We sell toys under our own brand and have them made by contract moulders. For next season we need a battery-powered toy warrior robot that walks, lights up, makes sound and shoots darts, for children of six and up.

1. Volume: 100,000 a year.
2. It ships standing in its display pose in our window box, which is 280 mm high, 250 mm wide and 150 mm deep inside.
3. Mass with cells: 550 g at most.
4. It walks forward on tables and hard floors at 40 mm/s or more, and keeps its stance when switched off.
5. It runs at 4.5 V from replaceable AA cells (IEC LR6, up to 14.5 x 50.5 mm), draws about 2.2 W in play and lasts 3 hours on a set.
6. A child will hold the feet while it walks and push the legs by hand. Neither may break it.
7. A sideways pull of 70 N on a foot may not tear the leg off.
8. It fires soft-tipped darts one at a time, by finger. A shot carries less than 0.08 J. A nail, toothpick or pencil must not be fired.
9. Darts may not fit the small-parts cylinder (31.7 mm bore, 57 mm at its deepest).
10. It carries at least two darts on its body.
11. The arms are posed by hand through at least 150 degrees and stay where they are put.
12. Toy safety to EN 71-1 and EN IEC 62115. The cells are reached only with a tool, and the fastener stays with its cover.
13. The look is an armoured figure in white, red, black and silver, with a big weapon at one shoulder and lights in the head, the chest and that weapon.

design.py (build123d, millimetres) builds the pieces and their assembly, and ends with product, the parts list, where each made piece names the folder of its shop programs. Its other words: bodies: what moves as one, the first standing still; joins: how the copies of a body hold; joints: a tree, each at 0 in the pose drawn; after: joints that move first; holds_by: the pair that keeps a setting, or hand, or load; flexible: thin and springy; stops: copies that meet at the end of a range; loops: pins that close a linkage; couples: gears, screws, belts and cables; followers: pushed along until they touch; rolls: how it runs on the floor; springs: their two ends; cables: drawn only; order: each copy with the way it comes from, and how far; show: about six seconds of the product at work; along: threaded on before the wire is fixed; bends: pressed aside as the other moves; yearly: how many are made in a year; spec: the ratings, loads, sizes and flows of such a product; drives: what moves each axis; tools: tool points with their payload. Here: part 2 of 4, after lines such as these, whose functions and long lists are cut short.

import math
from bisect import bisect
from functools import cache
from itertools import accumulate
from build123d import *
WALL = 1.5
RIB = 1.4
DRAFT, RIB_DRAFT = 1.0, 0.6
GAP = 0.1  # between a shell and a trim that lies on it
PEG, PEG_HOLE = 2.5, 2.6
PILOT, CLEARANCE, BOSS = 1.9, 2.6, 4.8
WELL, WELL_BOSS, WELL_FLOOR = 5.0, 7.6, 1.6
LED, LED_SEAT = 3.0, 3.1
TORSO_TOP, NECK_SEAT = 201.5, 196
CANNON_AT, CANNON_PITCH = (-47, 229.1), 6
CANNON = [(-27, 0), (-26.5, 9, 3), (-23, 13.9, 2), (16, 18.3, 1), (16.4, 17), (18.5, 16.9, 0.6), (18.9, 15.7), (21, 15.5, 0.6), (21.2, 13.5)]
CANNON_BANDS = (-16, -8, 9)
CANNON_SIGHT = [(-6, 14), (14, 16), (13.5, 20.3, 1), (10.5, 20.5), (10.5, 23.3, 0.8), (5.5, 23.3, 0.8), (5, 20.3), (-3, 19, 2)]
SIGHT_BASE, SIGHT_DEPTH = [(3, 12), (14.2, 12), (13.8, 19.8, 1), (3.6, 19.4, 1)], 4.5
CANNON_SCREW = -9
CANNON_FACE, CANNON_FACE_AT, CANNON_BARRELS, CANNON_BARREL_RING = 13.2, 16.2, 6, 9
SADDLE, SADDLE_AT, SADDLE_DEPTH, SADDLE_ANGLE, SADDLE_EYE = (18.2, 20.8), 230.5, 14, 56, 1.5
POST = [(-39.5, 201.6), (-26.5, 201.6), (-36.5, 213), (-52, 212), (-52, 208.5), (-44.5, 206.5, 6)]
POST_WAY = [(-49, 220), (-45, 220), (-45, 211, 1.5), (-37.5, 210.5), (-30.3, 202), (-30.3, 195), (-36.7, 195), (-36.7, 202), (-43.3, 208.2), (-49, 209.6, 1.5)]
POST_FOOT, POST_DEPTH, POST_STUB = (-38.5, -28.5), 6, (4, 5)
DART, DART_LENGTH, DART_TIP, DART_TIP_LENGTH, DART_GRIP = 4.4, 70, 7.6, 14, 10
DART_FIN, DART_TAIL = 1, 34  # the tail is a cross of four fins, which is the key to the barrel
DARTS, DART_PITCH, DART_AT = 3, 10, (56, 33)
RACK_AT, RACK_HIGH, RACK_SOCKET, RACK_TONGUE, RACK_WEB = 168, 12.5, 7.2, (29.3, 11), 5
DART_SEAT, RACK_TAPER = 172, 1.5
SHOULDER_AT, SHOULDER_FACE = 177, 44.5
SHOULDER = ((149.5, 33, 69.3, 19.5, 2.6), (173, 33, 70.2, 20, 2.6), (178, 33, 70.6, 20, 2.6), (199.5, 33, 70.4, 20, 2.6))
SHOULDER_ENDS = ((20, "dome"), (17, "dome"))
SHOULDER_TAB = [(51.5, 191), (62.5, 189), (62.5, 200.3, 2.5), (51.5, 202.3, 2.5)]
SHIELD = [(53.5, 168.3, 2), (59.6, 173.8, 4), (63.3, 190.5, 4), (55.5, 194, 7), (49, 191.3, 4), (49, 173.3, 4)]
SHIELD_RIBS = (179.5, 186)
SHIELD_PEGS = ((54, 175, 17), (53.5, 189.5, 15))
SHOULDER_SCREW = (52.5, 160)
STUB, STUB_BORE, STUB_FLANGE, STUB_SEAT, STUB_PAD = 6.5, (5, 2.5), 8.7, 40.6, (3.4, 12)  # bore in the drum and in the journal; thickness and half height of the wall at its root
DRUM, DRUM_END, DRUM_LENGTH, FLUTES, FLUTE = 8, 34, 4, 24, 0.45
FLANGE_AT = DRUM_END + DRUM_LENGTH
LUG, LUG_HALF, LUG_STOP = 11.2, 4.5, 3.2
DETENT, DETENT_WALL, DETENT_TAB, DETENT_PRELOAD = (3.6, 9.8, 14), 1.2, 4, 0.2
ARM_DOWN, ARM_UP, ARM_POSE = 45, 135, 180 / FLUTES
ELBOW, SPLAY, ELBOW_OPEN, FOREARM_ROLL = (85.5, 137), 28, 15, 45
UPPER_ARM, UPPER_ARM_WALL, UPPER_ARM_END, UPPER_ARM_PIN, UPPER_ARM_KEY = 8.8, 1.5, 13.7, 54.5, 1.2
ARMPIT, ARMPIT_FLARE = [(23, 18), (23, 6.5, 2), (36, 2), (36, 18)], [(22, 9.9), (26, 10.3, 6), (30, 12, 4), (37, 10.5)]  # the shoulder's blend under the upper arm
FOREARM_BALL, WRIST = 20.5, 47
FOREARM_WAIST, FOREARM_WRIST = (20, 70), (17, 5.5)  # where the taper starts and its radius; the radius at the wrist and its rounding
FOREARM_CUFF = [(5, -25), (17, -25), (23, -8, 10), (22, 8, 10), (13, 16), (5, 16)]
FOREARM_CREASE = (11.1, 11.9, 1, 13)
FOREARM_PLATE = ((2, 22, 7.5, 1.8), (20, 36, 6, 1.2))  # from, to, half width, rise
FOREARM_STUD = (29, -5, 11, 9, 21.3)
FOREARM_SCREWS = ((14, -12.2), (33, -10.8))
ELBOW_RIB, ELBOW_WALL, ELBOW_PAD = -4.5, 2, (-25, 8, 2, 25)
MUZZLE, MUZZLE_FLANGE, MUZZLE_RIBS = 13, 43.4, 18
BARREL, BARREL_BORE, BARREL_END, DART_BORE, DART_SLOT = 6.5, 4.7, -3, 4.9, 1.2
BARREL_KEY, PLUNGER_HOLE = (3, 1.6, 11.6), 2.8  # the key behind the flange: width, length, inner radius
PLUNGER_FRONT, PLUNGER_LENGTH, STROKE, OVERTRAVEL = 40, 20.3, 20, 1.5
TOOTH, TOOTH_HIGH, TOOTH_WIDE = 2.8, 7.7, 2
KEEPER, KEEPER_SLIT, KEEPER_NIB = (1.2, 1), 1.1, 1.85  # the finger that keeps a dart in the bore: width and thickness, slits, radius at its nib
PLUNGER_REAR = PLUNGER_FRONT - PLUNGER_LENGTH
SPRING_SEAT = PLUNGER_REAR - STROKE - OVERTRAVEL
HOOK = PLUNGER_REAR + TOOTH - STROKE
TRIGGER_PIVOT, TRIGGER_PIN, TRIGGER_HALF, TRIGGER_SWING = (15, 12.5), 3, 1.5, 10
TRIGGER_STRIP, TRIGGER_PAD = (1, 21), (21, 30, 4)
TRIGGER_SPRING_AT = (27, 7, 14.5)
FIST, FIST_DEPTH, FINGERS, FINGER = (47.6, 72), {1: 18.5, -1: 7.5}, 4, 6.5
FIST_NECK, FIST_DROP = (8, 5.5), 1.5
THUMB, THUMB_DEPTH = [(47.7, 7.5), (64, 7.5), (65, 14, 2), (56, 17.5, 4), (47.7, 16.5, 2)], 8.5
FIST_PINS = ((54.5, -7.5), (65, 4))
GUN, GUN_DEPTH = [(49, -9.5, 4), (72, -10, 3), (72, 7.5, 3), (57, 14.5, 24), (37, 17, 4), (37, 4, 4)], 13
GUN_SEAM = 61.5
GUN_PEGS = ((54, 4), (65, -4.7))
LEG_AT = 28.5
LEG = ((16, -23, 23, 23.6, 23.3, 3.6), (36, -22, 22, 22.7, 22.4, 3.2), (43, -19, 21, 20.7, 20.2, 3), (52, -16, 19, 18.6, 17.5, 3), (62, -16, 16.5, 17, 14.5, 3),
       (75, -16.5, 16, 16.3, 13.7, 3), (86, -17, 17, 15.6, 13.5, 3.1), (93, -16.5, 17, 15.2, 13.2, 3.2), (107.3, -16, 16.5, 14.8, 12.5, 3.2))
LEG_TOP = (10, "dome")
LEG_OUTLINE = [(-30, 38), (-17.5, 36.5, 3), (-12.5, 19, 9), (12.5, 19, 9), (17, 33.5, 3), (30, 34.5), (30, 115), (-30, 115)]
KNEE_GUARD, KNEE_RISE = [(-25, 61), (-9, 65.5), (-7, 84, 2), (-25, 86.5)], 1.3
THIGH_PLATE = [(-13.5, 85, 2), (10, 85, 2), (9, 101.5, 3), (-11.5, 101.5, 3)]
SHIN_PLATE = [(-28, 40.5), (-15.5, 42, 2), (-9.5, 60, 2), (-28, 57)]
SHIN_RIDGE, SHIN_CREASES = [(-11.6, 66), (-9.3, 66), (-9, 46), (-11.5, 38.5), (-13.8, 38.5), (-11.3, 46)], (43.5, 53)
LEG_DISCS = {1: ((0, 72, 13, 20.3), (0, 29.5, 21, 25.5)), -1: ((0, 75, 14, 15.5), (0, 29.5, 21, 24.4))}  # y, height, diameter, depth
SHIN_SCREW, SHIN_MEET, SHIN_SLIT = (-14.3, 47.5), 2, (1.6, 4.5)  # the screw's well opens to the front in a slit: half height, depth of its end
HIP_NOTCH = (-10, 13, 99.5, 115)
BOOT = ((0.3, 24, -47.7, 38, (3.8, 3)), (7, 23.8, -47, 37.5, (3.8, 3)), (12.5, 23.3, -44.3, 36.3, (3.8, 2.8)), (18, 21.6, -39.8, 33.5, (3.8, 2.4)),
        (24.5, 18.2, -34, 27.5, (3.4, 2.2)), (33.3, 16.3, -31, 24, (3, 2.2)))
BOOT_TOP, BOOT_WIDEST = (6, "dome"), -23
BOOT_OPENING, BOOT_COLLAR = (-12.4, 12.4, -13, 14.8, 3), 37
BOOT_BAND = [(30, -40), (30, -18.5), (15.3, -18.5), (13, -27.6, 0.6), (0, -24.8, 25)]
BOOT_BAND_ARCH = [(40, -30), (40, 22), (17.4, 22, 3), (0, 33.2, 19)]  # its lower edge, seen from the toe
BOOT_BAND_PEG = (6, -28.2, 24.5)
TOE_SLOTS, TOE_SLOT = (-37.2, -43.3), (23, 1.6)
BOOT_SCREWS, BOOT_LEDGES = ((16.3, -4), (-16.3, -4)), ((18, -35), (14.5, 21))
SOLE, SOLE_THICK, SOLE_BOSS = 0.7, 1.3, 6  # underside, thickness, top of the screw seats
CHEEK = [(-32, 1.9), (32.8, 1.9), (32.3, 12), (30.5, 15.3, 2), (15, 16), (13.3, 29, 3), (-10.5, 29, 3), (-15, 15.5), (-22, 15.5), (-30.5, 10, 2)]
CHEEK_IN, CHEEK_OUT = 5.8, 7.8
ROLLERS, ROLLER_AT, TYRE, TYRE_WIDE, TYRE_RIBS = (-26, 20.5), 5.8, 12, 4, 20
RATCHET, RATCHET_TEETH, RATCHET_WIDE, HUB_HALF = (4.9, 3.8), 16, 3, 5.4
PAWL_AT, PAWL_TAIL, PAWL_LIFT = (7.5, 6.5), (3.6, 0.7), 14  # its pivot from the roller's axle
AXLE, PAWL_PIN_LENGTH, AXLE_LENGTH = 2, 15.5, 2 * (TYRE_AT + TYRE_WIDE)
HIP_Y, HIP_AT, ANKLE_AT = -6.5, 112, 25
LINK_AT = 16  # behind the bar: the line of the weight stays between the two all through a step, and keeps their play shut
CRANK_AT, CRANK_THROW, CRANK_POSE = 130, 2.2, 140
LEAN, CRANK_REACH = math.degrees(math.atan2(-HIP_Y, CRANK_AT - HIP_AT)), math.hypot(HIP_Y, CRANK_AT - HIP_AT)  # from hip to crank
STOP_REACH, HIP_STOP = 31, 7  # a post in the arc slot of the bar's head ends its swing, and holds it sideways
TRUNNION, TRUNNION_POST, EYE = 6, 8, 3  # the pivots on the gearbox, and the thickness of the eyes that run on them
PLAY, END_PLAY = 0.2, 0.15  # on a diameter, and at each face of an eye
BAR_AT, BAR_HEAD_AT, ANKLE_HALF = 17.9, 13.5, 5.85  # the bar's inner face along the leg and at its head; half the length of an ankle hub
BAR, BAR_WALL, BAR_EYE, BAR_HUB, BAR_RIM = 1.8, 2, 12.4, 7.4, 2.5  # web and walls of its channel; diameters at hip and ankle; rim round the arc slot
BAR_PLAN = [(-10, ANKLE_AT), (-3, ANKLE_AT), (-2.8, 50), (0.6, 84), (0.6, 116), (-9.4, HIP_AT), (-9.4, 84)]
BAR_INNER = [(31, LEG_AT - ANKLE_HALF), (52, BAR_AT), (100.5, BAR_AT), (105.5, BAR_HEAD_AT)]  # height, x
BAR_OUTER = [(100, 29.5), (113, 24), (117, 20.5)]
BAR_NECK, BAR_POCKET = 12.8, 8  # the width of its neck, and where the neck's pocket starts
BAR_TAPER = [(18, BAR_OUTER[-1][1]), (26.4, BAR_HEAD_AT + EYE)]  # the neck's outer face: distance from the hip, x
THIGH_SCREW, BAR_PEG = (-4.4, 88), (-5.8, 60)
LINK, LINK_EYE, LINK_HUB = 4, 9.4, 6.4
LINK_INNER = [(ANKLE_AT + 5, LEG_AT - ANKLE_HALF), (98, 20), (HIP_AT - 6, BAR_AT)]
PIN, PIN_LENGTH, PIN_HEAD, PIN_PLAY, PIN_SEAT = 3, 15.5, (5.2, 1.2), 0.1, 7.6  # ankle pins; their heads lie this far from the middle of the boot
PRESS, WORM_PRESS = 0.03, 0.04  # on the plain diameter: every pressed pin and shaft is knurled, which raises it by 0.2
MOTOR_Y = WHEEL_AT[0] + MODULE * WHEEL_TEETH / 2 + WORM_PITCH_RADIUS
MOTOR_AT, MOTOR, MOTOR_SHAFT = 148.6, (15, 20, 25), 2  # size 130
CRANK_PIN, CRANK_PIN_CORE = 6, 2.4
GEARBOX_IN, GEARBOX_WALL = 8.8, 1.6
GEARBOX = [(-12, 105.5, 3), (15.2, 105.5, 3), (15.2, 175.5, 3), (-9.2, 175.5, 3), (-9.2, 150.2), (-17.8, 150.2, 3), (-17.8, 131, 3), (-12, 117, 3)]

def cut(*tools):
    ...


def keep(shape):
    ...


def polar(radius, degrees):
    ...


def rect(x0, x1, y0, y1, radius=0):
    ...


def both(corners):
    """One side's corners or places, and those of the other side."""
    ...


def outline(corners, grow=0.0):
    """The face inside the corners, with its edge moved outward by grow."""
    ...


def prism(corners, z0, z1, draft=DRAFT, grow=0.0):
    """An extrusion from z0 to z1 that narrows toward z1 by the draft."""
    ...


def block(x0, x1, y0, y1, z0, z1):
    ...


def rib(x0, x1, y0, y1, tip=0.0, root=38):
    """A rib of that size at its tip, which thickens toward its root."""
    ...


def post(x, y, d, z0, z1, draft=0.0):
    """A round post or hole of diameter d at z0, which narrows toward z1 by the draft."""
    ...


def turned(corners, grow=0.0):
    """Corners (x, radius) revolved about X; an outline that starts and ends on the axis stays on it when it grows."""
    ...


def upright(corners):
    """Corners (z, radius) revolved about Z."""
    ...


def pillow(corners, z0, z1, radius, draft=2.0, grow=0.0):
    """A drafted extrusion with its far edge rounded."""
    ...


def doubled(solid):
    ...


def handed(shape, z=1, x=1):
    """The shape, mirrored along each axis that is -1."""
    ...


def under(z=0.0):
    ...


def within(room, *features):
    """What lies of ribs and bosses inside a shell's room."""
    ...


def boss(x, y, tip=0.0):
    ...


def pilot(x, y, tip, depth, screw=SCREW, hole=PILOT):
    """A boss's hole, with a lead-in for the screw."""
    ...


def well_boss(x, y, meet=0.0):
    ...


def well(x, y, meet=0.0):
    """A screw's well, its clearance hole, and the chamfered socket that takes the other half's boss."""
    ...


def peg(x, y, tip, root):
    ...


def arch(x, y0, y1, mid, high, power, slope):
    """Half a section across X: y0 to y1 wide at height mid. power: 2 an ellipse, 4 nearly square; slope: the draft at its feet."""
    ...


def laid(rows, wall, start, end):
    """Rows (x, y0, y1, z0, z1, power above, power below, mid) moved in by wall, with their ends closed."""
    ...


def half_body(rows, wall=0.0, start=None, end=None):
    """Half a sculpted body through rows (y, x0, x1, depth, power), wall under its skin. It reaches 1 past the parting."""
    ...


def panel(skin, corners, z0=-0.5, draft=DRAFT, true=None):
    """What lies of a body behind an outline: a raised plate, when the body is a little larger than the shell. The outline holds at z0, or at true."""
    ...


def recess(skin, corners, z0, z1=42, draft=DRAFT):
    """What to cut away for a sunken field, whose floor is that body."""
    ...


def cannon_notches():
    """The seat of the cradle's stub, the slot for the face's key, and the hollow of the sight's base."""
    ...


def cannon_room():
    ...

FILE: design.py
def cannon_half(side):
    with BuildPart() as half:
        add(turned([*CANNON, (CANNON[-1][0], 0)]))
        for x in CANNON_BANDS:
            radius = CANNON[2][1] + (x - CANNON[2][0]) * math.tan(math.radians(CANNON_PITCH))
            cut(turned([(x - 0.9, radius + 1), (x - 0.4, radius - 0.4), (x + 0.4, radius - 0.4), (x + 0.9, radius + 1)]))
        add([prism(CANNON_SIGHT, -0.5, 1.9), pillow(SIGHT_BASE, -0.5, SIGHT_DEPTH, 0.8)])
        cut(cannon_room(), under())
        inside = turned([(-20, 0), (-20, 13.3), (5, 15.9), (5, 0)])
        add(within(inside, well_boss(CANNON_SCREW, 2, -2) if side > 0 else boss(CANNON_SCREW, 2, 2)))
        cut(well(CANNON_SCREW, 2, -2) if side > 0 else pilot(CANNON_SCREW, 2, 2, 11), *cannon_notches())
    return handed(half.part, -side)


def make_cannon_inner():
    return cannon_half(1)


def make_cannon_outer():
    return cannon_half(-1)


def make_cannon_face():
    high = 7.5
    with BuildPart() as face:
        add(upright([(0, CANNON_FACE - 1.6), (0, CANNON_FACE + 1.3), (1.5, CANNON_FACE + 1.3), (1.5, CANNON_FACE + 0.05), (high, CANNON_FACE - 0.1, 1), (high, 0), (high - 1.6, 0), (high - 1.6, CANNON_FACE - 1.75)]))
        add(block(-1, 1, CANNON_FACE - 0.8, CANNON_FACE + 1.2, -1.5, 0.5))
        add([post(0, 0, 9, high - 0.5, high + 2.8, 4), post(0, 0, 6, high - 1, 2, 1)])
        for k in range(CANNON_BARRELS):
            x, y = polar(CANNON_BARREL_RING, 90 + k * 360 / CANNON_BARRELS)
            add(post(x, y, 6, high - 0.5, high + 1.8, 4))
            cut(post(x, y, 3.2, high - 2, high + 2))
        cut(post(0, 0, 5.6, high - 0.5, high + 3, -2), post(0, 0, LED_SEAT, 0, high))
    return face.part


def cradle_way():
    return prism(POST_WAY, -1, POST_STUB[1] - 1.6)


def cradle_pins():
    u, v = polar(sum(SADDLE) / 2 + 0.7, SADDLE_ANGLE - 90)
    return [(CANNON_AT[0] + way * u, SADDLE_AT + v) for way in (1, -1)]


def cradle_half(side):
    """The front half has the whole stub, which is open behind: the lamp's lead is laid in, and the back half closes over it."""
    (x, _), (inner, outer), (half, depth) = CANNON_AT, SADDLE, POST_STUB
    bottom = SADDLE_AT - inner
    seat = post(x, SADDLE_AT, 2 * inner, -1, SADDLE_DEPTH + 1, -DRAFT)
    with BuildPart() as cradle:
        add(post(x, SADDLE_AT, 2 * outer, 0, SADDLE_DEPTH, DRAFT) & prism(rect(x - 30, x + 30, 190, cradle_pins()[0][1]), 0, 20))
        add([post(*pin, 4, 0, SADDLE_DEPTH + 0.5, DRAFT) for pin in cradle_pins()])
        add(prism(POST, 0, POST_DEPTH + 0.5))
        cut(seat)
        add(prism(rect(*POST_FOOT, TORSO_TOP - 3, TORSO_TOP + 1), 0, POST_DEPTH))
        add(prism(rect(POST_FOOT[0] - 1.5, POST_FOOT[1] + 1.5, TORSO_TOP - 3.7, TORSO_TOP - WALL - 0.15), 0, POST_DEPTH + 2))
        if side > 0:
            stub = rect(x - half, x + half, bottom - 1.5, bottom + 5, 0.6)
            add([prism(stub, 0, depth), prism(stub, 0, -depth) & post(x, SADDLE_AT, 2 * (inner - GAP), 0, -depth, DRAFT)])
            cut(prism(POST_WAY, -1, -depth - 1, -DRAFT), *(post(*pin, SADDLE_EYE, SADDLE_DEPTH - 2.5, SADDLE_DEPTH + 1) for pin in cradle_pins()))
            add([post(*pin, 1.5, 0.5, -2) for pin in cradle_pins()])
        else:
            cut(*(post(*pin, 1.6, -1, 4) for pin in cradle_pins()))
        cut(cradle_way())
    return handed(cradle.part, side)


def make_cradle_front():
    return cradle_half(1)


def make_cradle_back():
    return cradle_half(-1)


# Darts

def dart_places():
    return [(DART_AT[0] + (k - (DARTS - 1) / 2) * DART_PITCH, DART_AT[1]) for k in range(DARTS)]


def make_dart_rack():
    """Each dart wedges in a taper, which takes up the tolerance of both."""
    (x, tip), half, y = RACK_TONGUE, RACK_WEB / 2, DART_AT[1]
    web = [(x - half, tip), (x + half, tip), (x + half, y - 7, 3), (x + 7, y - half, 3), (dart_places()[-1][0], y - half), (dart_places()[-1][0], y + half), (x + 5, y + half, 5), (x - half, y - 5, 5)]
    with BuildPart() as rack:
        add(prism(web, 0, RACK_HIGH, RIB_DRAFT))
        add([post(u, v, RACK_SOCKET, 0, RACK_HIGH + 0.5, DRAFT) for u, v in dart_places()])
        bore = lambda z: DART / 2 - 0.045 + (z + RACK_AT - DART_SEAT - 0.5) * math.tan(math.radians(RACK_TAPER))
        cut(*(upright([(1.5, 0), (1.5, bore(1.5)), (RACK_HIGH, bore(RACK_HIGH)), (RACK_HIGH + 1, DART / 2 + 0.9), (RACK_HIGH + 1, 0)]).moved(Pos(u, v)) for u, v in dart_places()))
    return rack.part


def dart_stem():
    """The ringed end of the shaft, which the tip is moulded over: corners (length, radius)."""
    return [(0, 1.3), (DART_GRIP - 5, 1.3), (DART_GRIP - 5, 1.9), (DART_GRIP - 3.5, 1.9), (DART_GRIP, 1.2), (DART_GRIP, 0)]


def make_dart_shaft():
    end = DART_LENGTH - DART_TIP_LENGTH
    with BuildPart() as shaft:
        add(turned([(0, 0), (0, DART / 2 - 0.15), (0.5, DART / 2), (end, DART / 2), *((end + x, r) for x, r in dart_stem())]))
        cut(*(block(-1, DART_TAIL, u * DART_FIN / 2, u * DART, v * DART_FIN / 2, v * DART) for u in (1, -1) for v in (1, -1)))
    return shaft.part


def make_dart_tip():
    with BuildPart() as tip:
        add(upright([(0, 0), (0, DART / 2 + 0.6), (3, DART_TIP / 2 - 0.2, 3), (9, DART_TIP / 2, 5), (DART_TIP_LENGTH, 2.2, 2), (DART_TIP_LENGTH, 0)]))
        cut(upright([(0, 0), *dart_stem()]))
    return tip.part


# Arms. Shoulders are drawn for the left side; side is 1 for the front half, hand is -1 for the right arm.

UPPER_ARM_PLACE = Pos(*ELBOW) * Rot(0, 0, 90 + SPLAY)
SHOULDER_SCREWS = ((ELBOW[0] + polar(UPPER_ARM_PIN, 90 + SPLAY)[0], ELBOW[1] + polar(UPPER_ARM_PIN, 90 + SPLAY)[1], 7.2), (*SHOULDER_SCREW, 7))


def shoulder_skin(wall=0.0):
    return half_body(SHOULDER, wall, *SHOULDER_ENDS)


@cache
def shoulder_room(wall):
    room = shoulder_skin(wall) & prism(rect(SHOULDER_FACE + wall, 90, 140, 210), -2, 30)
    return room.fuse(prism(SHOULDER_TAB, -0.5, 9 - wall, 2, -wall), under(-0.01 if wall < WALL else -0.3))


def upper_arm_body(grow=0.0):
    return turned([(UPPER_ARM_END, 0), (UPPER_ARM_END + 0.3, UPPER_ARM), (43.5, UPPER_ARM, 3), (46, 6.7), (60.5, 6.1, 2.4), (61, 0)], grow)


def shoulder_notches():
    (wide, narrow), step, end = STUB_BORE, DRUM_END + 2, SHOULDER_FACE + STUB_PAD[0] + 1
    bore = turned([(DRUM_END - 1, 0), (DRUM_END - 1, wide), (step, wide), (step + 2, narrow), (end, narrow), (end, 0)])
    return [UPPER_ARM_PLACE * upper_arm_body(0.15), bore.moved(Pos(0, SHOULDER_AT))]


def shoulder_stub():
    """The journal, its flange and the fluted drum that the detent ring clicks on. The flutes beside the parting are shallow, so that they draw."""
    step = 180 / FLUTES
    crest, rise = polar(DRUM, 2 * step)
    drawn = (crest + rise / 2 * math.tan(math.radians(DRAFT))) / polar(1, step)[0]
    flutes = [polar(drawn if k % FLUTES in (1, FLUTES - 1) else DRUM - FLUTE * (k % 2), k * step) for k in range(2 * FLUTES)]
    flange = STUB_SEAT - 0.2
    with BuildPart() as stub:
        add(Plane.YZ * prism(flutes, DRUM_END - 1, flange - 1, 0))
        keep(turned([(DRUM_END, 0), (DRUM_END, STUB_BORE[0] - 1), (DRUM_END + 0.3, DRUM + 1), (flange, DRUM + 1), (flange, 0)]))
        add(turned([(FLANGE_AT, 0), (FLANGE_AT, STUB), (FLANGE_AT + 0.1, STUB_FLANGE), (flange - 0.1, STUB_FLANGE), (flange, STUB), (SHOULDER_FACE + 1, STUB), (SHOULDER_FACE + 1, 0)]))
    return stub.part.moved(Pos(0, SHOULDER_AT))


def shoulder_lug():
    """It lies level at both ends of the arm's swing, under a rib of the torso."""
    corners = [Vector(u, v).rotate(Axis.Z, 90 + ARM_DOWN) for u, v in ((STUB, -LUG_HALF), (LUG, -LUG_HALF), (LUG, LUG_HALF), (STUB, LUG_HALF))]
    return Plane.YZ * prism([(SHOULDER_AT + c.X, c.Y) for c in corners], FLANGE_AT + 0.15, STUB_SEAT - 0.3, 0)


@cache
def shoulder_half(side):
    with BuildPart() as half:
        add(shoulder_skin())
        if side > 0:
            add(shoulder_skin(-1) & prism(SHIELD, 4, 30, grow=2.3))
            cut(prism(SHIELD, 4, 30, -RIB_DRAFT, 0.1) - shoulder_skin(0.02))
        keep(prism(rect(SHOULDER_FACE, 90, 140, 210), -2, 30))
        add([pillow(SHOULDER_TAB, -0.5, 9, 1.5), shoulder_stub()])
        add(UPPER_ARM_PLACE * (turned([(ARMPIT_FLARE[0][0], 0), *ARMPIT_FLARE, (ARMPIT_FLARE[-1][0], 0)]) & prism(ARMPIT, -0.5, 18)))
        if side < 0:
            add(shoulder_lug())
        cut(shoulder_room(WALL), under())
        add(within(shoulder_room(WALL / 2), rib(SHOULDER_FACE, SHOULDER_FACE + STUB_PAD[0], SHOULDER_AT - STUB_PAD[1], SHOULDER_AT + STUB_PAD[1])))
        cut(*shoulder_notches())
        add(within(shoulder_room(WALL / 2), *(boss(x, z, meet) if side > 0 else well_boss(x, z, -meet) for x, z, meet in SHOULDER_SCREWS)))
        cut(*(pilot(x, z, meet, 8) if side > 0 else well(x, z, -meet) for x, z, meet in SHOULDER_SCREWS))
        if side > 0:
            cut(*(post(x, z, PEG_HOLE, tip - 1, 30) for x, z, tip in SHIELD_PEGS))
    return half.part


def make_left_shoulder_front():
    return handed(shoulder_half(1))


def make_left_shoulder_back():
    return handed(shoulder_half(-1), -1)


def make_right_shoulder_front():
    return handed(shoulder_half(1), 1, -1)


def make_right_shoulder_back():
    return handed(shoulder_half(-1), -1, -1)


@cache
def shield():
    with BuildPart() as plate:
        add(shoulder_skin(-1.9) & prism(SHIELD, 4, 30, RIB_DRAFT))
        cut(*(recess(shoulder_skin(-1.1), rect(51, 58 + (z - 175) * 0.2, z - 0.3, z + 0.3), 17.5, 24, 14) for z in SHIELD_RIBS))
        cut(shoulder_skin(-GAP).cut(*(peg(x, z, tip, 40) for x, z, tip in SHIELD_PEGS)))
    return plate.part


def make_left_shield():
    return shield()


def make_right_shield():
    return handed(shield(), 1, -1)


def make_detent_ring():
    """Two spring bars, each with a nose that sits in a flute of the shoulder's drum."""
    thick, half, long = DETENT
    nose = DRUM - FLUTE - DETENT_PRELOAD
    with BuildPart() as ring:
        with BuildSketch():
            RectangleRounded(2 * half, 2 * long, 2.5)
            Rectangle(2 * DETENT_TAB, 2 * long + 4)
            RectangleRounded(2 * (half - DETENT_WALL), 2 * (long - 1.6), 1.3, mode=Mode.SUBTRACT)
            for way in (1, -1):
                add(outline([(way * (half - 0.5), -2.4), (way * (half - 0.5), 2.4), (way * (nose - 0.1), 0, 0.6)]))
        extrude(amount=thick, taper=0)
    return ring.part


def upper_arm_room(wall):
    """The end that the shoulder's boss passes through is solid."""
    return upper_arm_body(-wall) & prism(rect(0, UPPER_ARM_PIN - 6 - wall, -12, 12), -12, 12)


def make_upper_arm_half():
    """Two make an upper arm. The flange and the keys at its lower end are glued into the forearm, and are masked from the paint."""
    seat = FOREARM_BALL - ELBOW_WALL - 0.1
    flange = [(math.sqrt(seat ** 2 - r ** 2), r) for r in (UPPER_ARM + 1.8, UPPER_ARM - 0.3)]
    with BuildPart() as half:
        add(upper_arm_body())
        add(turned([(UPPER_ARM_END + 0.25, UPPER_ARM - 1.5), (UPPER_ARM_END + 0.36, flange[0][1]), *flange]))
        add(block(UPPER_ARM_END + 1, FOREARM_BALL - 2.4, -UPPER_ARM - UPPER_ARM_KEY, UPPER_ARM + UPPER_ARM_KEY, -1, UPPER_ARM_KEY))
        cut(upper_arm_room(UPPER_ARM_WALL), under())
        add(within(upper_arm_body(-0.8), *(post(29.5, 4.9 * way, 4.4, 0, 9, -1) for way in (1, -1))))
        add(post(29.5, 4.9, 1.9, 0.5, -2))
        cut(post(29.5, -4.9, 2, -1, 3), post(UPPER_ARM_PIN, 0, WELL_BOSS + 0.45, -1, 10, -RIB_DRAFT))
    return half.part


# Forearms are drawn with X toward the wrist and Y toward the armour plate; side is 1 for the half beside the body.

ELBOW_AXIS = Plane((0, 0, 0), x_dir=(0, polar(1, FOREARM_ROLL)[1], -polar(1, FOREARM_ROLL)[0]),
                   z_dir=(-polar(1, ELBOW_OPEN)[1], *polar(polar(1, ELBOW_OPEN)[0], FOREARM_ROLL)))


def forearm_body(wall=0.0):
    ball, (start, blend), (wrist, edge) = FOREARM_BALL - wall, FOREARM_WAIST, FOREARM_WRIST
    return turned([(-ball, 0), (-ball, ball, ball), (start, ball, blend), (WRIST - 0.5 - wall, wrist - wall * 0.85, edge - wall), (WRIST + 0.4 - wall, 0)])


def elbow_hole(reach=FOREARM_BALL + 3):
    """The keyed hole that the upper arm stands in."""
    key = UPPER_ARM_KEY + 0.08
    return ELBOW_AXIS * (post(0, 0, 2 * UPPER_ARM + 0.2, UPPER_ARM_END + 1.2, reach) + block(-UPPER_ARM - key, UPPER_ARM + key, -key, key, UPPER_ARM_END + 1.2, reach))


def forearm_stud(wall):
    x, y, long, wide, top = FOREARM_STUD
    return prism(rect(x - long / 2, x + long / 2, y - wide / 2, y + wide / 2), 12, top - wall, 22, 2.5 - wall)


@cache
def forearm_room(side, wall):
    return forearm_body(wall) + forearm_stud(wall) if side > 0 else forearm_body(wall)


def forearm_notches(hand):
    if hand > 0:
        return [prism(rect(WRIST - 4, WRIST + 2, -FIST_NECK[0], FIST_NECK[0]), -1, FIST_NECK[1] + 0.15, grow=0.15)]
    mouth = turned([(MUZZLE_FLANGE - 0.15, 0), (MUZZLE_FLANGE - 0.1, MUZZLE + 1.3), (MUZZLE_FLANGE + 1.55, MUZZLE + 1.3), (MUZZLE_FLANGE + 1.6, MUZZLE + 0.15), (WRIST + 2, MUZZLE + 0.15), (WRIST + 2, 0)])
    return [mouth, block(TRIGGER_STRIP[0] - 1, TRIGGER_PAD[0], 15, 26, -1, TRIGGER_HALF + 0.25), prism(rect(TRIGGER_PAD[0] - 0.6, TRIGGER_PAD[1] + 1.8, 15, 26), -1, TRIGGER_PAD[2] + 0.3)]


def forearm_half(side, hand):
    with BuildPart() as half:
        add(forearm_body())
        add(forearm_body(-0.6) & prism(FOREARM_CUFF, -0.5, 30))
        add([forearm_body(-rise) & prism(rect(x0, x1, 12, 30), -0.5, wide, 12) for x0, x1, wide, rise in FOREARM_PLATE])
        if side > 0:
            add(forearm_stud(0))
            cut(recess(forearm_body(-0.1), rect(*FOREARM_CREASE), 14, 23))
        cut(forearm_room(side, WALL), under())
        inside = [boss(x, y, 0) if side > 0 else well_boss(x, y, 0) for x, y in FOREARM_SCREWS]
        if side > 0:
            inside.append(rib(*ELBOW_PAD) - forearm_body(ELBOW_WALL))
        else:
            elbow_rib = rib(ELBOW_RIB - 1.5, ELBOW_RIB - 0.22, -6, 11, -15, 25) + rib(ELBOW_RIB - 9, ELBOW_RIB - 1, -0.7, 0.7, -5, 25)
            inside.append(elbow_rib - handed(ELBOW_AXIS * under(0).moved(Pos(0, 0, 200 + UPPER_ARM_END - 0.05)), -1))
        if hand < 0:
            keyway = block(30, 50, -MUZZLE - 1.25, 0, -1, BARREL_KEY[0] / 2 + GAP)
            inside.append(rib(MUZZLE_FLANGE - 1.6, MUZZLE_FLANGE - 0.25, -20, 20) - turned([(30, 0), (30, MUZZLE - 1), (50, MUZZLE - 1), (50, 0)]) - keyway)
            inside.append(rib(12, 12 + RIB, -8.5, 4) - turned([(5, 0), (5, BARREL - 0.15), (20, BARREL), (20, 0)]))
            inside.append(post(*TRIGGER_PIVOT, 5.6, TRIGGER_HALF + 0.2, 25, -RIB_DRAFT))
        add(within(forearm_room(side, WALL / 2), *inside))
        cut(*(pilot(x, y, 0, 12.5) if side > 0 else well(x, y, 0) for x, y in FOREARM_SCREWS), *forearm_notches(hand))
        if hand < 0:
            cut(post(*TRIGGER_PIVOT, TRIGGER_PIN + 0.2, 0, 5) + post(*TRIGGER_PIVOT, TRIGGER_PIN - 0.4, 4, 11.5, 1))
        if side > 0:
            cut(elbow_hole())
    return handed(half.part, side * hand)


def make_left_forearm_inner():
    return forearm_half(1, 1)


def make_left_forearm_outer():
    return forearm_half(-1, 1)


def make_right_forearm_inner():
    return forearm_half(1, -1)


def make_right_forearm_outer():
    return forearm_half(-1, -1)


def dart_way(grow=0.0):
    """The barrel's bore: two crossed slots that take the fins of a dart's tail, and no rod thicker than 1.7."""
    half, mouth = DART_SLOT / 2, WRIST + 6
    slots = [prism(rect(-DART, DART, -half, half), PLUNGER_FRONT, mouth, -RIB_DRAFT, grow).rotate(Axis.Z, turn) for turn in (0, 90)]
    return (slots[0] + slots[1]) & post(0, 0, DART_BORE - 0.2 + 2 * grow, PLUNGER_FRONT, mouth, -RIB_DRAFT)


def make_barrel():
    """Muzzle and barrel, along Z. The plunger's tooth runs in the slot, and the key behind the flange keeps that slot under the trigger's hook."""
    flange, face = MUZZLE_FLANGE, WRIST + 2.5
    taper = math.tan(math.radians(RIB_DRAFT))
    with BuildPart() as barrel:
        add(upright([(flange, MUZZLE - 1.6), (flange, MUZZLE + 1.15), (flange + 1.4, MUZZLE + 1.15), (flange + 1.4, MUZZLE + 0.05), (face, MUZZLE - 0.1, 1), (face, MUZZLE - 2.2), (face - 0.8, MUZZLE - 2.6),
                     (face + 1.2, 6.8), (face + 3.5, 6.3, 0.8), (face + 3.5, 3.6), (face + 1.5, DART_BORE / 2 + 0.2), (face + 0.5, 0), (PLUNGER_FRONT, 0), (PLUNGER_FRONT, 3.3), (face - 1, 3.5), (face - 1, BARREL_BORE - 0.15),
                     (BARREL_END, BARREL_BORE - 0.15 + (face - 1 - BARREL_END) * taper), (BARREL_END, BARREL - 0.35), (face - 1.2, BARREL - 0.35 + (face - 1.2 - BARREL_END) * taper), (face - 2.6, MUZZLE - 1.7)]))
        add([prism(rect(7, MUZZLE - 2.9, -0.5, 0.5), face - 0.9, face + 1.3, 3).rotate(Axis.Z, k * 360 / MUZZLE_RIBS) & post(0, 0, 34, face - 2, face + 2.2, 68) for k in range(MUZZLE_RIBS)])
        (wide, thick), end, bore = KEEPER, PLUNGER_FRONT + 0.4, DART_BORE / 2 - 0.1
        add(block(-BARREL_KEY[0] / 2, BARREL_KEY[0] / 2, -MUZZLE - 1, -BARREL_KEY[2], flange - BARREL_KEY[1], flange + 0.5))
        cut(dart_way(), prism(rect(-wide / 2 - KEEPER_SLIT, wide / 2 + KEEPER_SLIT, -4, -1.7), face - 1, PLUNGER_FRONT - 1, -RIB_DRAFT))
        finger = [(end, KEEPER_NIB), (end + 0.6, KEEPER_NIB), (end + 2.6, bore + 0.02), (face - 1, bore + 0.08), (face - 1, bore + thick + 0.1), (end, bore + thick)]
        add(upright(finger) & prism(rect(-wide / 2, wide / 2, -5, 0), end - 1, face, -RIB_DRAFT))
        add(prism(rect(-2.2, 2.2, BARREL - 1, TRIGGER_SPRING_AT[1] - 0.04), TRIGGER_SPRING_AT[0] - 2.5, face - 1, -RIB_DRAFT))
        cut(prism(rect(-TOOTH_WIDE / 2 - 0.15, TOOTH_WIDE / 2 + 0.15, 3, 9), PLUNGER_REAR + TOOTH + 0.5, BARREL_END - 1, -RIB_DRAFT))
    return barrel.part


def make_plunger():
    """Its face is a ring for the dart's fins: a round rod of 1.2 to 1.7 mm goes through its hole, and can't cock it.
    A thinner nail or wire can stray into an arm of the bore's cross, reach the ring and be shot."""
    with BuildPart() as plunger:
        add(upright([(0, 3.4), (0, BARREL_BORE - 0.05), (PLUNGER_LENGTH - 0.4, BARREL_BORE - 0.27), (PLUNGER_LENGTH, BARREL_BORE - 0.7), (PLUNGER_LENGTH, PLUNGER_HOLE / 2),
                     (PLUNGER_LENGTH - 1.6, PLUNGER_HOLE / 2), (PLUNGER_LENGTH - 1.6, 3.2)]))
        with BuildSketch(Plane.YZ):
            Polygon((4, 0), (BARREL - 0.1, 0), (TOOTH_HIGH, TOOTH - 1), (TOOTH_HIGH, TOOTH), (4, TOOTH), align=None)
        extrude(amount=TOOTH_WIDE / 2, both=True)
    return plunger.part


def make_spring_guide():
    """Closes the barrel, stops the plunger and keeps the spring straight."""
    seat, plug = SPRING_SEAT - ELBOW_RIB, BARREL_END - ELBOW_RIB
    with BuildPart() as guide:
        add(upright([(0, 0), (0, BARREL - 0.4), (plug, BARREL - 0.4), (plug, BARREL_BORE + 0.3), (seat - 0.3, BARREL_BORE + 0.3), (seat, BARREL_BORE), (seat, 2.3), (seat + 16, 2.1), (seat + 17, 1.5), (seat + 17, 0)]))
        cut(post(0, 0, 2.2, -1, seat + 12, RIB_DRAFT))
    return guide.part


def make_trigger():
    """A rocker: its pad stands in the forearm's armour, and its hook holds the cocked plunger."""
    (x, y), (spring, pad_top, seat) = TRIGGER_PIVOT, TRIGGER_SPRING_AT
    rest = BARREL - 0.3
    lever = [(HOOK, rest), (HOOK + 1, rest), (HOOK + 5, TOOTH_HIGH + 1.2), (x + 3.2, TOOTH_HIGH + 1.2, 2), (x + 6, seat), (TRIGGER_PAD[1] - 0.5, seat), (TRIGGER_PAD[1] - 0.5, 21),
             (TRIGGER_PAD[0], 22.6), (TRIGGER_STRIP[0], 22.8, 1), (TRIGGER_STRIP[0], 17), (HOOK, 12)]
    stop = pad_top + (spring - x + 1) * math.sin(math.radians(TRIGGER_SWING))
    with BuildPart() as trigger:
        add(prism(lever, -TRIGGER_HALF, TRIGGER_HALF, 0))
        add(doubled(pillow([(TRIGGER_PAD[0], 20.3, 1.1), (TRIGGER_PAD[1], 19, 1.1), (TRIGGER_PAD[1], 22.2, 1.4), (TRIGGER_PAD[0], 23.6, 1.4)], 0, TRIGGER_PAD[2], 0.8)))
        add(doubled(upright([(0, 0), (0, TRIGGER_PIN / 2), (4.1, TRIGGER_PIN / 2), (4.5, TRIGGER_PIN / 2 - 0.4), (4.5, 0)])).moved(Pos(x, y)))
        add(Solid.make_cylinder(1.2, seat - stop + 1, Plane((spring, stop, 0), z_dir=(0, 1, 0))))
    return trigger.part


def fist_outline(wall=0.0):
    half = FINGERS * FINGER / 2 - wall
    return rect(FIST[0] + wall, FIST[1] - wall, -half - FIST_DROP, half - FIST_DROP, 4.5 - wall)


def fist_room(side, wall):
    return pillow(fist_outline(wall), -1, FIST_DEPTH[side] - wall, max((4.2 if side > 0 else 1.5) - wall, 0.5))


def fist_ways(side):
    """The hollows of the wrist and of the thumb."""
    wrist = prism(rect(WRIST - 2.2, FIST[0] + 4, 1.5 - FIST_NECK[0], FIST_NECK[0] - 1.5), -1, FIST_NECK[1] - 1.5)
    return [wrist, prism(rect(FIST[0] + 2.2, 61.5, 7, 13.2), -1, THUMB_DEPTH - 1.8)] if side > 0 else [wrist]


def fist_half(side):
    depth, edge = FIST_DEPTH[side], 4.2 if side > 0 else 1.5
    with BuildPart() as half:
        add(pillow(fist_outline(), 0, depth, edge))
        palm = pillow(fist_outline(0.6), -0.5, depth - 0.6, edge - 0.5)
        joints = [(k - FINGERS / 2) * FINGER - FIST_DROP for k in range(1, FINGERS)]
        cut(*(prism(rect(FIST[0] + 9, FIST[1] + 2, y - 0.3, y + 0.3), -1, 22, -DRAFT) - palm for y in joints))
        if side > 0:
            add(pillow(THUMB, 0, THUMB_DEPTH, 1.6))
        add(prism(rect(WRIST - 3, FIST[0] + 1, -FIST_NECK[0], FIST_NECK[0]), 0, FIST_NECK[1]))
        add(prism(rect(WRIST - 3.8, WRIST - WALL - 0.2, -FIST_NECK[0] - 2, FIST_NECK[0] + 2), 0, FIST_NECK[1] + 1.5))
        cut(fist_room(side, WALL), *fist_ways(side))
        add(within(fist_room(side, WALL / 2), *(post(x, y, 4.6 if side > 0 else 3.4, 0, 20, -RIB_DRAFT) for x, y in FIST_PINS)))
        if side > 0:
            cut(*(post(x, y, PEG_HOLE, -1, 15, RIB_DRAFT) for x, y in FIST_PINS))
        else:
            add([peg(x, y, -3, 1) for x, y in FIST_PINS])
            cut(*(post(x, y, PEG_HOLE, 4, 20) for x, y in GUN_PEGS))
    return handed(half.part, side)


def make_fist_inner():
    return fist_half(1)


def make_fist_outer():
    return fist_half(-1)


def gun_ports():
    """The two round ports in the gun's front: x, y, z of their middles."""
    return [(GUN[1][0] - 0.2, y, GUN_DEPTH / 2) for y in (2.5, -5)]


def make_hand_gun():
    with BuildPart() as gun:
        add(pillow(GUN, 0, GUN_DEPTH, 1.6))
        cut(recess(pillow(GUN, -2, GUN_DEPTH - 0.4, 1.3, grow=-0.3), rect(GUN_SEAM - 0.3, GUN_SEAM + 0.3, -15, 20), -1, GUN_DEPTH + 1))
        cut(prism(GUN, -1, GUN_DEPTH - WALL, 2, -WALL))
        cut(forearm_body(-0.25).moved(Pos(0, 0, -FIST_DEPTH[-1])))
        add([post(x, y, 3.8, 0, GUN_DEPTH - 1, -RIB_DRAFT) for x, y in GUN_PEGS])
        add([peg(x, y, -2.8, 1) for x, y in GUN_PEGS])
        for spot, long in zip(gun_ports(), (1.2, 4.5)):
            add(turned([(-1, 0), (-1, 2.9), (0.8, 2.7), (0.8, 1.9), (long, 1.7, 0.3), (long, 0.9), (0.2, 0.8), (0.2, 0)]).moved(Pos(*spot)))
    return handed(gun.part, -1)

# Legs. X runs toward the heel; side is 1 for the inner half, hand is -1 for the right leg.

BAR_DEPTH = LEG_AT - BAR_AT
HIP_LEAN = Pos(HIP_Y, HIP_AT) * Rot(0, 0, -LEAN)


def leg_skin(side, wall=0.0):
    return half_body(tuple((z, front, back, inner if side > 0 else outer, n) for z, front, back, inner, outer, n in LEG), wall, None, LEG_TOP)


@cache
def leg_room(side, wall):
    discs = [post(y, z, d - 2 * wall, 9, depth - wall, 4) for y, z, d, depth in LEG_DISCS[side]]
    knee = leg_skin(side, wall - KNEE_RISE) & prism(KNEE_GUARD, -2, 42, 3, -wall)
    return leg_skin(side, wall).fuse(knee, *discs, under(-0.01 if wall < WALL else -0.3))


def hip_notch():
    return prism(rect(*HIP_NOTCH, 2), -1, 25, -DRAFT)


@cache
def leg_half(side):
    with BuildPart() as half:
        add(leg_skin(side))
        add(panel(leg_skin(side, -KNEE_RISE), KNEE_GUARD, draft=3))
        add(panel(leg_skin(side, -0.6), SHIN_PLATE).cut(*(prism(rect(-30, 0, z - 0.3, z + 0.3), -2, 30, -DRAFT) for z in SHIN_CREASES)))
        add(leg_skin(side, -1) & prism(SHIN_RIDGE, 6, 24))
        if side < 0:
            add(panel(leg_skin(side, -1), THIGH_PLATE, 2))
        keep(prism(LEG_OUTLINE, -2, 30))
        for y, z, d, depth in LEG_DISCS[side]:
            disc = [(9, 0), (9, d / 2), (depth, d / 2 - (depth - 9) * 0.04, 1.2), (depth, d / 4 + 0.8), (depth - 0.5, d / 4 + 0.4), (depth, d / 4), (depth, 0)]
            add(upright(disc).moved(Pos(y, z)))
        cut(leg_room(side, WALL), under())
        if side > 0:
            add(within(leg_room(side, WALL / 2), well_boss(*SHIN_SCREW, SHIN_MEET), post(*THIGH_SCREW, WELL_BOSS, BAR_DEPTH, 30, -RIB_DRAFT), post(*BAR_PEG, 3.6, BAR_DEPTH + 0.05, 30, -RIB_DRAFT)))
            (y, z), (slit, end) = SHIN_SCREW, SHIN_SLIT
            cut(post(y, z, BOSS + 0.3, -1, SHIN_MEET - 0.6), prism(rect(y - 10, y, z - slit, z + slit), end, 25, -RIB_DRAFT))
            cut(well(*SHIN_SCREW, SHIN_MEET), post(*THIGH_SCREW, CLEARANCE, 0, 30) + post(*THIGH_SCREW, WELL, BAR_DEPTH + WELL_FLOOR, 30, -RIB_DRAFT), hip_notch())
        else:
            tie = rib(SHIN_SCREW[0] - 8, SHIN_SCREW[0], SHIN_SCREW[1] - 2, SHIN_SCREW[1] + 2, 0.3)
            add(within(leg_room(side, WALL / 2), boss(*SHIN_SCREW, -SHIN_MEET), tie, post(*THIGH_SCREW, BOSS + 0.8, BAR - BAR_DEPTH, 30, -RIB_DRAFT), post(*BAR_PEG, 3.6, BAR - BAR_DEPTH, 30, -RIB_DRAFT)))
            add([post(*THIGH_SCREW, BOSS - 0.4, BAR - BAR_DEPTH, 0.1 - BAR_DEPTH, 1), peg(*BAR_PEG, 0.2 - BAR_DEPTH, 0)])
            cut(pilot(*SHIN_SCREW, -SHIN_MEET, 11), pilot(*THIGH_SCREW, 0.1 - BAR_DEPTH, 18))
    return half.part


def make_left_leg_inner():
    return handed(leg_half(1), -1)


def make_left_leg_outer():
    return leg_half(-1)


def make_right_leg_inner():
    return leg_half(1)


def make_right_leg_outer():
    return handed(leg_half(-1), -1)


def inboard(face, grow=0.0):
    """All that lies between the robot's middle and a face through corners (height, x)."""
    return Plane.YZ * prism([(-20, 0), (170, 0), (170, face[-1][1]), *reversed(face), (-20, face[0][1])], -40, 40, 0, grow)


def ankle_hub(y, d):
    """It fills the room between the sole's cheeks."""
    return post(y, ANKLE_AT, d, LEG_AT - ANKLE_HALF, LEG_AT + ANKLE_HALF, RIB_DRAFT)


def ankle_bore(y):
    start, end, bore = LEG_AT - ANKLE_HALF, LEG_AT + ANKLE_HALF, (PIN + PIN_PLAY) / 2
    return upright([(start, 0), (start, bore + 0.3), (start + 0.3, bore), (end, bore), (end, 0)]).moved(Pos(y, ANKLE_AT))


def bar_head():
    """Along Y from the hip: the neck, in whose slot the crank's pin runs, and the arc that slides on the stop post."""
    slot, travel = CRANK_PIN + PLAY, CRANK_THROW + 0.3
    arc = CenterArc((0, 0), STOP_REACH, 90 - HIP_STOP, 2 * HIP_STOP)
    with BuildPart() as head:
        add(prism(rect(-BAR_NECK / 2, BAR_NECK / 2, 0, STOP_REACH - TRUNNION / 2 - 1), BAR_HEAD_AT, LEG_AT, RIB_DRAFT) & inboard(BAR_TAPER))
        with BuildSketch(Plane.XY.offset(BAR_HEAD_AT)):
            SlotArc(arc, TRUNNION + PLAY + 2 * BAR_RIM)
            SlotArc(arc, TRUNNION + PLAY, mode=Mode.SUBTRACT)
        extrude(amount=EYE)
        with BuildSketch(Plane.XY.offset(BAR_HEAD_AT)):
            SlotCenterPoint((0, CRANK_REACH), (0, CRANK_REACH + travel), slot)
        extrude(amount=EYE, mode=Mode.SUBTRACT)
        cut(prism(rect(-slot / 2 - 0.1, slot / 2 + 0.1, BAR_POCKET, CRANK_REACH + travel + slot / 2 + 0.1, slot / 2), BAR_HEAD_AT + EYE, LEG_AT, -RIB_DRAFT))
    return head.part


@cache
def leg_bar():
    """A channel, deepest at the hip. Screws hold it on two posts of the gearbox, at the hip and at its head; the leg's shells clamp its web by a boss and a peg."""
    pocket = TRUNNION_POST + 0.6
    with BuildPart() as bar:
        add(prism(BAR_PLAN, BAR_HEAD_AT, 30, RIB_DRAFT))
        cut(prism(BAR_PLAN, BAR_HEAD_AT, 31, -RIB_DRAFT, -BAR_WALL) - inboard(BAR_INNER, BAR))
        add(post(HIP_Y, HIP_AT, BAR_EYE, BAR_HEAD_AT, 30, RIB_DRAFT))
        keep(inboard(BAR_OUTER))
        cut(inboard(BAR_INNER))
        add([HIP_LEAN * bar_head(), ankle_hub(HIP_Y, BAR_HUB)])
        cut(post(HIP_Y, HIP_AT, pocket, BAR_AT, 12, -RIB_DRAFT), post(HIP_Y, HIP_AT, pocket, BAR_AT + EYE, 30, -RIB_DRAFT), post(HIP_Y, HIP_AT, TRUNNION + PLAY, 12, 30))
        cut(post(*THIGH_SCREW, BOSS - 0.3, 12, 30), post(*BAR_PEG, PEG_HOLE, 12, 30), ankle_bore(HIP_Y))
    return bar.part


def make_left_leg_bar():
    return leg_bar()


def make_right_leg_bar():
    return handed(leg_bar(), -1)


def make_parallel_link():
    with BuildPart() as link:
        add(block(-LINK / 2, LINK / 2, ANKLE_AT, HIP_AT, 0, LEG_AT) & inboard(LINK_INNER, EYE))
        cut(inboard(LINK_INNER))
        add([post(0, HIP_AT, LINK_EYE, BAR_AT, BAR_AT + EYE), ankle_hub(0, LINK_HUB)])
        cut(post(0, HIP_AT, TRUNNION + PLAY, 12, 30), ankle_bore(0))
    return link.part


def pin_profile(d, length):
    """A straight pin with a lead-in at each end: corners (z, radius)."""
    end = length / 2
    return [(-end, 0), (-end, d / 2 - 0.2), (0.4 - end, d / 2), (end - 0.4, d / 2), (end, d / 2 - 0.2), (end, 0)]


def straight_pin(d, length):
    with BuildPart() as pin:
        add(upright(pin_profile(d, length)))
    return pin.part


def ankle_pin_profile():
    radius, high = PIN_HEAD[0] / 2, PIN_HEAD[1]
    return [(-PIN_LENGTH, 0), (-PIN_LENGTH, PIN / 2 - 0.2), (0.4 - PIN_LENGTH, PIN / 2), (0, PIN / 2), (0, radius), (high - 0.3, radius), (high, radius - 0.3), (high, 0)]


def make_ankle_pin():
    with BuildPart() as pin:
        add(upright(ankle_pin_profile()))
    return pin.part


def make_axle():
    return straight_pin(AXLE, AXLE_LENGTH)


def make_pawl_pin():
    return straight_pin(AXLE, PAWL_PIN_LENGTH)


# Boots stand on Z = 0, with the ankle 6.5 ahead of their origin.

@cache
def boot_skin(wall=0.0):
    rows = laid([(z, -half, half, toe, heel, back, front, BOOT_WIDEST) for z, half, toe, heel, (front, back) in BOOT], wall, None, BOOT_TOP)
    sections = [Wire([arch(x, y0, y1, mid, z1 - mid, back, 0), arch(x, y0, y1, mid, z0 - mid, front, 0)]) for x, y0, y1, z0, z1, back, front, mid in rows]
    return Solid.make_loft([Plane((0, 0, 0), x_dir=(0, 0, 1), z_dir=(0, 1, 0)) * s for s in sections])


def boot_opening():
    return prism(rect(*BOOT_OPENING), BOOT_COLLAR + 0.5, 17, -RIB_DRAFT)


def make_boot():
    long, wide = TOE_SLOT
    with BuildPart() as boot:
        add([boot_skin(), pillow(rect(*BOOT_OPENING), 19, BOOT_COLLAR, 0.5, 1, 1.9)])
        cut(under(SOLE))
        cut(boot_skin(WALL))
        ties = [rib(x, 1.6 * x, y - 0.5, y + 0.5, SOLE_BOSS + 1.5) for x, y in BOOT_SCREWS]
        ledges = [rib(x * way, 26 * way, y - 0.5, y + 0.5, SOLE + SOLE_THICK) for x, y in BOOT_LEDGES for way in (1, -1)]
        add(within(boot_skin(WALL / 2), *(boss(x, y, SOLE_BOSS) for x, y in BOOT_SCREWS), *ties, *ledges))
        cut(*(pilot(x, y, SOLE_BOSS, 12) for x, y in BOOT_SCREWS), boot_opening())
        cut(*(prism(rect(-long / 2, long / 2, y - wide / 2, y + wide / 2, 0.7), 7, 35, 0) for y in TOE_SLOTS))
        cut(*(post(x, y, PEG_HOLE, tip - 1, 40) for x, y, tip in both([BOOT_BAND_PEG])))
    return boot.part


def below_band():
    return Plane.XZ * prism(both(BOOT_BAND_ARCH), -60, 70, 0)


def make_boot_band():
    with BuildPart() as band:
        add(boot_skin(-1.45) & prism(both(BOOT_BAND), 16, 40))
        cut(below_band())
        cut(boot_skin(-GAP).cut(*(peg(x, y, tip, 40) for x, y, tip in both([BOOT_BAND_PEG]))))
    return band.part


def sole_holes():
    """The cross holes in the sole's cheeks: y, height, diameter. The axles run in theirs; the pins are pressed in."""
    return [(HIP_Y, ANKLE_AT, PIN - PRESS), (HIP_Y + LINK_AT, ANKLE_AT, PIN - PRESS),
            *(hole for y in ROLLERS for hole in ((y, ROLLER_AT, AXLE + 0.25), (y + PAWL_AT[0], ROLLER_AT + PAWL_AT[1], AXLE - PRESS)))]


def make_sole():
    """The boot's chassis: two cheeks carry axles, pawls and ankle pins, and two ribs stand in the slots of the toe.
    The tyres run outside the cheeks, so that the hip stands over them; a cross rib behind each pawl stops its tail."""
    top, (long, wide) = SOLE + SOLE_THICK, TOE_SLOT
    tail = Vector(*PAWL_AT) + Vector(PAWL_TAIL[0], -PAWL_TAIL[1]).rotate(Axis.Z, -PAWL_LIFT)
    crossing = [(HIP_Y + LINK_AT / 2, 20), *((y + tail.X, ROLLER_AT + tail.Y - 0.02) for y in ROLLERS)]
    with BuildPart() as sole:
        add(boot_skin(WALL + 0.15) & block(-40, 40, -70, 50, SOLE, top))
        side_view = Plane.YZ * prism(CHEEK, -10, 10, 0)
        add([prism(rect(CHEEK_IN * way, CHEEK_OUT * way, -40, 40), top - 0.5, 31, RIB_DRAFT) & side_view for way in (1, -1)])
        add([prism(rect(-CHEEK_IN - 0.8, CHEEK_IN + 0.8, y - 0.75, y + 0.75), top - 0.5, high, RIB_DRAFT) for y, high in crossing])
        add([prism(rect(0.6 - long / 2, long / 2 - 0.6, y - wide / 2 + 0.03, y + wide / 2 - 0.03), top - 0.5, 30, RIB_DRAFT) & boot_skin(0.2) for y in TOE_SLOTS])
        add([post(x, y, WELL_BOSS, top - 0.5, SOLE_BOSS + 1, 1) for x, y in BOOT_SCREWS])
        cut(*(well(x, y, -SOLE_BOSS).mirror(Plane.XY) for x, y in BOOT_SCREWS))
        cut(*(block(-CHEEK_IN + 0.2, CHEEK_IN - 0.2, y - 4.2, y + 4.2, 0, top + 1) for y in ROLLERS))
        cut(*(block((CHEEK_OUT + 0.05) * way, (AXLE_LENGTH / 2 + 0.6) * way, y - 5.5, y + 5.5, 0, top + 1) for y in ROLLERS for way in (1, -1)))
        cut(*(Plane.YZ * post(y, z, d, -10, 10) for y, z, d in sole_holes()))
    return sole.part


def make_ratchet():
    """Its hub fills the room between the cheeks, and so locates the axle."""
    tip, root = RATCHET
    step = 360 / RATCHET_TEETH
    teeth = [spot for k in range(RATCHET_TEETH) for spot in (polar(root, 90 + k * step), polar(tip, 90 + k * step), polar(tip, 93 + k * step))]
    with BuildPart() as ratchet:
        add(prism(teeth, -HUB_HALF, RATCHET_WIDE - HUB_HALF, 0))
        add(post(0, 0, 5, -HUB_HALF, HUB_HALF, RIB_DRAFT))
        cut(upright([(-HUB_HALF - 1, 0), (-HUB_HALF - 1, (AXLE - PRESS) / 2), (-1, (AXLE - PRESS) / 2), (-0.5, AXLE / 2 + 0.15), (HUB_HALF + 1, AXLE / 2 + 0.25), (HUB_HALF + 1, 0)]))
    return ratchet.part


def make_tyre():
    with BuildPart() as tyre:
        with BuildSketch():
            Circle(TYRE / 2)
            Circle(AXLE / 2 - 0.1, mode=Mode.SUBTRACT)
            with PolarLocations(TYRE / 2, TYRE_RIBS, 180 / TYRE_RIBS):
                Circle(0.4, mode=Mode.SUBTRACT)
        extrude(amount=TYRE_WIDE)
    return tyre.part


def make_pawl():
    """It lies on the ratchet by its weight; its tail keeps it from falling over when the robot is turned upside down."""
    (u, v), (tip, root), (tail, half) = PAWL_AT, RATCHET, PAWL_TAIL
    blade = [(tail, -half), (tail, half), (0, 1.8), (-u - 0.6, tip + 2.4 - v, 1), (-u + 0.15, tip - v), (-u + 0.15, root + 0.1 - v), (-u + 1.9, tip - 0.1 - v), (0.6, -1.7), (1.6, -half)]
    with BuildPart() as pawl:
        add(prism(blade, -HUB_HALF, RATCHET_WIDE - HUB_HALF, 0))
        add(post(0, 0, 4.4, -HUB_HALF, HUB_HALF, RIB_DRAFT))
        cut(post(0, 0, AXLE + 0.2, -6, 6))
    return pawl.part


# Gearbox. X runs toward the back and Z toward the left; side is 1 for the left half.

def gearbox_room(wall):
    return prism(GEARBOX, -1, GEARBOX_IN + GEARBOX_WALL - wall, grow=-wall)


def gearbox_notches():
    """Seats of the motor's two bosses, and the way out for its tags."""
    top = MOTOR_AT + MOTOR[2]
    return [Solid.make_cylinder(d / 2, 4, Plane((MOTOR_Y, z, 0), x_dir=(0, 0, -1), z_dir=(0, 1, 0))) for d, z in ((6.2, MOTOR_AT - 2.5), (10.2, top - 1))] + \
           [block(MOTOR_Y + way * 6.4, MOTOR_Y + way * 8.4, top - 1, top + 3, -1, 1.5) for way in (1, -1)]


def pivots():
    """Hip, link and stop post: y, height, and the x of the shoulder and of the tip, on which a screw's washer sits."""
    stop = (HIP_LEAN * Pos(0, STOP_REACH)).position
    return [(y, z, x - END_PLAY, x + EYE + END_PLAY) for y, z, x in ((HIP_Y, HIP_AT, BAR_AT), (HIP_Y + LINK_AT, HIP_AT, BAR_AT), (stop.X, stop.Y, BAR_HEAD_AT))]
